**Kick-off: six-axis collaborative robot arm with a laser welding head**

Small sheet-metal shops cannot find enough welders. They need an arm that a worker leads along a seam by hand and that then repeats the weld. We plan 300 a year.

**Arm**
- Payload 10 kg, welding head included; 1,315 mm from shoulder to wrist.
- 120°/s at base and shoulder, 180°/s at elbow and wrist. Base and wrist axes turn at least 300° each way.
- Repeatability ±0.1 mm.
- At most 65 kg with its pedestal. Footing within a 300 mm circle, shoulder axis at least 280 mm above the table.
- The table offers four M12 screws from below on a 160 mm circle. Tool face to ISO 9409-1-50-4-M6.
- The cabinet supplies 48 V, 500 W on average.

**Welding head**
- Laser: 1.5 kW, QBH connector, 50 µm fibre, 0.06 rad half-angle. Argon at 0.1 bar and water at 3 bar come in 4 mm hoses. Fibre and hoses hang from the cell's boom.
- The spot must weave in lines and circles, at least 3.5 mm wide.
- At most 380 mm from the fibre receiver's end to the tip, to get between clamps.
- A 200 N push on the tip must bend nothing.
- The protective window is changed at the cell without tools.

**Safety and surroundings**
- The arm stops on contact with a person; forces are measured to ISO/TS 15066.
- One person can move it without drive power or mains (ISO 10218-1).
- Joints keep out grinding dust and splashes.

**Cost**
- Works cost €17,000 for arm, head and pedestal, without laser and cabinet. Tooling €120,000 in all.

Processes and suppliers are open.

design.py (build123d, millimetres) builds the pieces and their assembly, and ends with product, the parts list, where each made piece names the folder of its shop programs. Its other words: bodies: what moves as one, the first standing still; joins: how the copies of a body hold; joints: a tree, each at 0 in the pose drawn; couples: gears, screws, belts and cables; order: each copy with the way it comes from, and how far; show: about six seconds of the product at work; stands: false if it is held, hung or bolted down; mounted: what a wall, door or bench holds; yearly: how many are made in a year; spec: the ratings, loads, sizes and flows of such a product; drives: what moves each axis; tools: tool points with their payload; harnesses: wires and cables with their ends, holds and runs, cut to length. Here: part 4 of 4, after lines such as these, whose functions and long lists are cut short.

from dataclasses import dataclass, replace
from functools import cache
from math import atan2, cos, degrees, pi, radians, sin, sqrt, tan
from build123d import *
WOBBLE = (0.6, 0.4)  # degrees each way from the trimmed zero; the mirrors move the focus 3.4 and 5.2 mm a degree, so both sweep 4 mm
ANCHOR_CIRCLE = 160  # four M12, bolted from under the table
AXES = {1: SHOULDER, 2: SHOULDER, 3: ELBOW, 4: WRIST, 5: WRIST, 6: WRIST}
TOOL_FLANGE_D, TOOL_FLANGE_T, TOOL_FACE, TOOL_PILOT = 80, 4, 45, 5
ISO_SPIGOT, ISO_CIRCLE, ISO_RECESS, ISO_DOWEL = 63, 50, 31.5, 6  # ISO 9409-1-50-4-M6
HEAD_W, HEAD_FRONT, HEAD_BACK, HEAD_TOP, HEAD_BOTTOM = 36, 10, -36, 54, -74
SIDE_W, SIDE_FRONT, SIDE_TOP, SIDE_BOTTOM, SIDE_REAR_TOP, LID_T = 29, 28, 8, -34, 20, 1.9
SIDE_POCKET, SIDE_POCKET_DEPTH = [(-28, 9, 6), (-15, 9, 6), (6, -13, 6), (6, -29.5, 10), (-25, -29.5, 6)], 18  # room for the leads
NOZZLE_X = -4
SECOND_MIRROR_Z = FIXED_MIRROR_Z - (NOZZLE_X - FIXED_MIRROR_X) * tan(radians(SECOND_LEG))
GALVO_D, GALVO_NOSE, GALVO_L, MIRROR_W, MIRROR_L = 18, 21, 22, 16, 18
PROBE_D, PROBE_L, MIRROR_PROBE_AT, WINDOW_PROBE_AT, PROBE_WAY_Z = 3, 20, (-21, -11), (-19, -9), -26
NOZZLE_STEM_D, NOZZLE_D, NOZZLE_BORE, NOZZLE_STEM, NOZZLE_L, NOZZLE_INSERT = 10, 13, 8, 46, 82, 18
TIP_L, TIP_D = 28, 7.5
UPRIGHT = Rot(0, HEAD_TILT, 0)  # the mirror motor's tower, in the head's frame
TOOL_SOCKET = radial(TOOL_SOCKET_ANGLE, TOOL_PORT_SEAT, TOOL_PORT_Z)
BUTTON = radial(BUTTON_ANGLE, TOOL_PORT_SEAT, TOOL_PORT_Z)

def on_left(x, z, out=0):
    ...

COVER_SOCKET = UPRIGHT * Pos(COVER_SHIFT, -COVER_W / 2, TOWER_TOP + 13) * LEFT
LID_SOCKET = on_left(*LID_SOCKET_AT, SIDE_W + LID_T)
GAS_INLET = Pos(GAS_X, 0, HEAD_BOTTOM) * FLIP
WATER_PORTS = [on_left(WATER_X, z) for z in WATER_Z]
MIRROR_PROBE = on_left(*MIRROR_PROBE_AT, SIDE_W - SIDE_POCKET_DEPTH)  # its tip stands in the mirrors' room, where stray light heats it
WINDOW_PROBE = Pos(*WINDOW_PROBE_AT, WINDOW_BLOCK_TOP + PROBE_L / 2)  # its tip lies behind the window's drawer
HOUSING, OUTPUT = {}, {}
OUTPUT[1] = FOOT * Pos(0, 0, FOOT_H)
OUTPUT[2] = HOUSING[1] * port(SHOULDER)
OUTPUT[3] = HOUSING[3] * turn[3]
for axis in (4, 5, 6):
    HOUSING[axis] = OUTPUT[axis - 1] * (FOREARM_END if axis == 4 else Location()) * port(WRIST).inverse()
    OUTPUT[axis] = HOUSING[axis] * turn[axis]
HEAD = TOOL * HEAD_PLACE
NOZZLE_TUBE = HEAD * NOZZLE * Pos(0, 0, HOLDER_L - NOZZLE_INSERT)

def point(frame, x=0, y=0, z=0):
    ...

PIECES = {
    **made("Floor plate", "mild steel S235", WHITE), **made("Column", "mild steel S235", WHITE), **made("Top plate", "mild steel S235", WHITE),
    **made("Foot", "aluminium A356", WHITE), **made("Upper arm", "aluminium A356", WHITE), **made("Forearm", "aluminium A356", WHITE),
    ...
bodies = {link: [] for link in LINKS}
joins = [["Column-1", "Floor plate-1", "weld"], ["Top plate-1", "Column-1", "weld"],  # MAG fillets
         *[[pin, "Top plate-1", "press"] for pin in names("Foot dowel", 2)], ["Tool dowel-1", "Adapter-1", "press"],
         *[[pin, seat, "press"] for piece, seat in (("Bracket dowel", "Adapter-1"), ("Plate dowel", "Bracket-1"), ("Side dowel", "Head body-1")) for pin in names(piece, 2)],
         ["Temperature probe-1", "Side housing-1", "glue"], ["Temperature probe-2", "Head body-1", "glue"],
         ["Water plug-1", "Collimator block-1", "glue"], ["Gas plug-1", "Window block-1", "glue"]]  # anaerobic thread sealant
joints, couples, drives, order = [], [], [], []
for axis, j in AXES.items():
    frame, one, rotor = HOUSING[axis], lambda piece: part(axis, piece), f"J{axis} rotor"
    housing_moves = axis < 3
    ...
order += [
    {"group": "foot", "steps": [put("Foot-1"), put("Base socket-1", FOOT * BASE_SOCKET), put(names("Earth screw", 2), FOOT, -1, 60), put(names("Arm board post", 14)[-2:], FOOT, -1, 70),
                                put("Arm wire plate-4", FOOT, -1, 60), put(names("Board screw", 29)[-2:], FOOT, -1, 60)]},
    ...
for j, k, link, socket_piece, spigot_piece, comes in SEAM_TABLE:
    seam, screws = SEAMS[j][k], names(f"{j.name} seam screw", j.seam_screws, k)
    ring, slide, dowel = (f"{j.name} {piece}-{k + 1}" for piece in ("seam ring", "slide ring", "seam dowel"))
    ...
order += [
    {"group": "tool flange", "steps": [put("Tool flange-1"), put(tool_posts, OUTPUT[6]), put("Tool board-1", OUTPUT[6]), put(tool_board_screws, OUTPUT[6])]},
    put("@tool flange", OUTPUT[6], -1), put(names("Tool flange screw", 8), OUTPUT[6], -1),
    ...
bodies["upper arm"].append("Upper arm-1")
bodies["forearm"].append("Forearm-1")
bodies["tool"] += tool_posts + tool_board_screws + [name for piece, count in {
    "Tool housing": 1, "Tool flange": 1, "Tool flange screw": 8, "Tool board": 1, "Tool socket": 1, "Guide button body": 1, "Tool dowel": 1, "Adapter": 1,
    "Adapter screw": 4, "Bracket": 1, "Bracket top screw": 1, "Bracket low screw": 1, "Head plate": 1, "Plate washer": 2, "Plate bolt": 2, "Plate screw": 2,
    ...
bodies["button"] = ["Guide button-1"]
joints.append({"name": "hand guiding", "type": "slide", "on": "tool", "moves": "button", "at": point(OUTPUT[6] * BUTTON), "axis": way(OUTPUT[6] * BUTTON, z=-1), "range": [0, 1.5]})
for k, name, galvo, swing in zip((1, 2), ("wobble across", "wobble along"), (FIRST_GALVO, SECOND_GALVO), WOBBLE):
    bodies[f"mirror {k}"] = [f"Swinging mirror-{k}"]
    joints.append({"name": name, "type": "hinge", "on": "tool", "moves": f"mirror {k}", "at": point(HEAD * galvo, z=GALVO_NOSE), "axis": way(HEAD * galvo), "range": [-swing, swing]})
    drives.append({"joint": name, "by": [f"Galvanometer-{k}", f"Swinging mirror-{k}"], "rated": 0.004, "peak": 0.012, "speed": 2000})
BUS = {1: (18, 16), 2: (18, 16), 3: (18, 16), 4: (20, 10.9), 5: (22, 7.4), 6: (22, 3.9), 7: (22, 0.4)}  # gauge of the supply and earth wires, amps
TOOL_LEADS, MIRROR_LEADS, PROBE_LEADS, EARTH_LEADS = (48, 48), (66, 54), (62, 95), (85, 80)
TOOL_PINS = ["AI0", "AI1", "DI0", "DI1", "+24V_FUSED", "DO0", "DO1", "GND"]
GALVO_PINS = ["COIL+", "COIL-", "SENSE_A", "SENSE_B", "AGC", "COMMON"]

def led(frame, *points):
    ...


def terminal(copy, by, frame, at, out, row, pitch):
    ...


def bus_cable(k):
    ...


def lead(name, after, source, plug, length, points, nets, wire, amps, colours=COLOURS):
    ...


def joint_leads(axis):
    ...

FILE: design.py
def side_leads():
    """The second mirror's motor and the two temperature probes share the socket in the side lid; their leads are threaded, then soldered to it."""
    cups = lambda row: terminal("Side socket-1", "solder", HEAD * LID_SOCKET, (-1.6 * row, 1.9 * row, -7), (0, 0, -1), (6.8, 5.9, 0), 1)
    probe = lambda k, place: terminal(f"Temperature probe-{k}", "lead", HEAD * place, (0, 0, 0), (0, 0, 1), (1, 0, 0), 0.8)
    motor = terminal("Galvanometer-2", "lead", HEAD * on_left(NOZZLE_X, SECOND_MIRROR_Z, 15), (-5.9, 6.8, 0), (-5.9, 6.8, 0), (6.8, 5.9, 0), 0.8)
    x, y = WINDOW_PROBE_AT
    drilled_way = led(HEAD, (x, y, PROBE_WAY_Z - 4), (x, y - 5, PROBE_WAY_Z), (x, SIDE_POCKET_DEPTH - SIDE_W - HEAD_W / 2, PROBE_WAY_Z))
    return [lead("Second mirror", "Galvanometer-2", motor, cups(0), MIRROR_LEADS[1], [], GALVO_PINS, "AWG30 PTFE", 0.5),
            lead("Mirror probe", "Galvanometer-2", probe(1, MIRROR_PROBE), cups(1), PROBE_LEADS[0], [], ["NTC1_A", "NTC1_B"], "AWG30 PTFE", 0.001),
            lead("Window probe", "Galvanometer-2", probe(2, WINDOW_PROBE), cups(-1), PROBE_LEADS[1], drilled_way, ["NTC2_A", "NTC2_B"], "AWG30 PTFE", 0.001)]


harnesses = [
    *map(bus_cable, BUS), *(harness for axis in AXES for harness in joint_leads(axis)),
    lead("Tool socket", "@tool housing", terminal("Tool socket-1", "lead", OUTPUT[6] * TOOL_SOCKET, (0, 0, -12), (0, 0, -1), (0, 1, 0), 0.9),
         {"board": "Tool board-1", "ref": "J2", "fitted_in_place": True}, TOOL_LEADS[0], led(OUTPUT[6], (8, 12, -18), (-1, 11, -15)), TOOL_PINS, "AWG30 PTFE", 0.6),
    lead("Guide button", "@tool housing", terminal("Guide button body-1", "lead", OUTPUT[6] * BUTTON, (0, 0, -14), (0, 0, -1), (0, 1, 0), 2),
         {"board": "Tool board-1", "ref": "J3"}, TOOL_LEADS[1], [], ["BUTTON", "GND"], "AWG30 PTFE", 0.01),
    lead("First mirror", "Galvanometer-1", terminal("Galvanometer-1", "lead", HEAD * UPRIGHT, (0, 0, GALVO_NOSE + GALVO_L), (0, 0, 1), (1, 0, 0), 0.8),
         terminal("Mirror socket-1", "solder", HEAD * COVER_SOCKET, (0, 0, -7), (0, 0, -1), (1, 0, 0), 1), MIRROR_LEADS[0], [], GALVO_PINS, "AWG30 PTFE", 0.5),
    *side_leads()]

APPROACH, RETREAT = (34.7, -77.4, -10.9, -81.8, 14.1, 9.8), (73.3, -76.9, -10.3, -79.4, 35.6, -15.8)
SEAM = [(34.5, -89.4, -8.2, -91.0, 13.9, 9.8), (41.0, -88.0, -9.8, -90.6, 17.6, 5.6), (47.5, -87.0, -10.7, -90.1, 21.2, 1.2), (53.7, -86.6, -11.0, -89.7, 24.5, -3.2),
        (59.7, -86.8, -10.5, -89.3, 27.5, -7.4), (65.2, -87.5, -9.4, -89.1, 30.2, -11.5), (70.2, -88.8, -7.7, -88.9, 32.5, -15.3)]


def move(angles, seconds, wobble=(0, 0), **more):
    return {"move": {**{f"J{axis}": angle for axis, angle in zip(AXES, angles)}, "wobble across": wobble[0] * WOBBLE[0], "wobble along": wobble[1] * WOBBLE[1]}, "seconds": seconds, **more}


CIRCLE = [(1, 0), (0, 1), (-1, 0), (0, -1)]
show = [move(APPROACH, 1.4), move(SEAM[0], 0.5, CIRCLE[-1]), *(move(angles, 0.5, CIRCLE[k % 4], steady=True) for k, angles in enumerate(SEAM[1:])),
        move(RETREAT, 0.4), move([0] * 6, 1.4)]

product = {
    "name": "Six-axis laser welding cobot",
    "yearly": 300,
    "pieces": PIECES,
    "bodies": bodies,
    "joins": joins,
    "joints": joints,
    "couples": couples,
    "drives": drives,
    "tools": [{"on": "Tool flange-1", "at": point(OUTPUT[6], z=-TOOL_FACE), "payload_kg": 10}],
    "order": order,
    "harnesses": harnesses,
    "show": show,
    "stands": False,
    "mounted": ["Floor plate-1"],
    "spec": {
        "grams": 57000,  # an estimate: arm 39 kg, pedestal 16, head and bracket 2
        "volts": 48, "watts": 500,
        "mates": [["Tool flange-1", f"PCD {ISO_CIRCLE}"], ["Floor plate-1", f"PCD {ANCHOR_CIRCLE}"]],
        "flows": [{"of": "argon", "bar": 0.1, "in": point(HEAD * GAS_INLET, z=12), "out": point(NOZZLE_TUBE, z=NOZZLE_L + TIP_L - 2), "bore": 2},
                  {"of": "water", "bar": 3, "in": point(HEAD * WATER_PORTS[0], z=12), "out": point(HEAD * WATER_PORTS[1], z=12), "bore": 2}]},
}
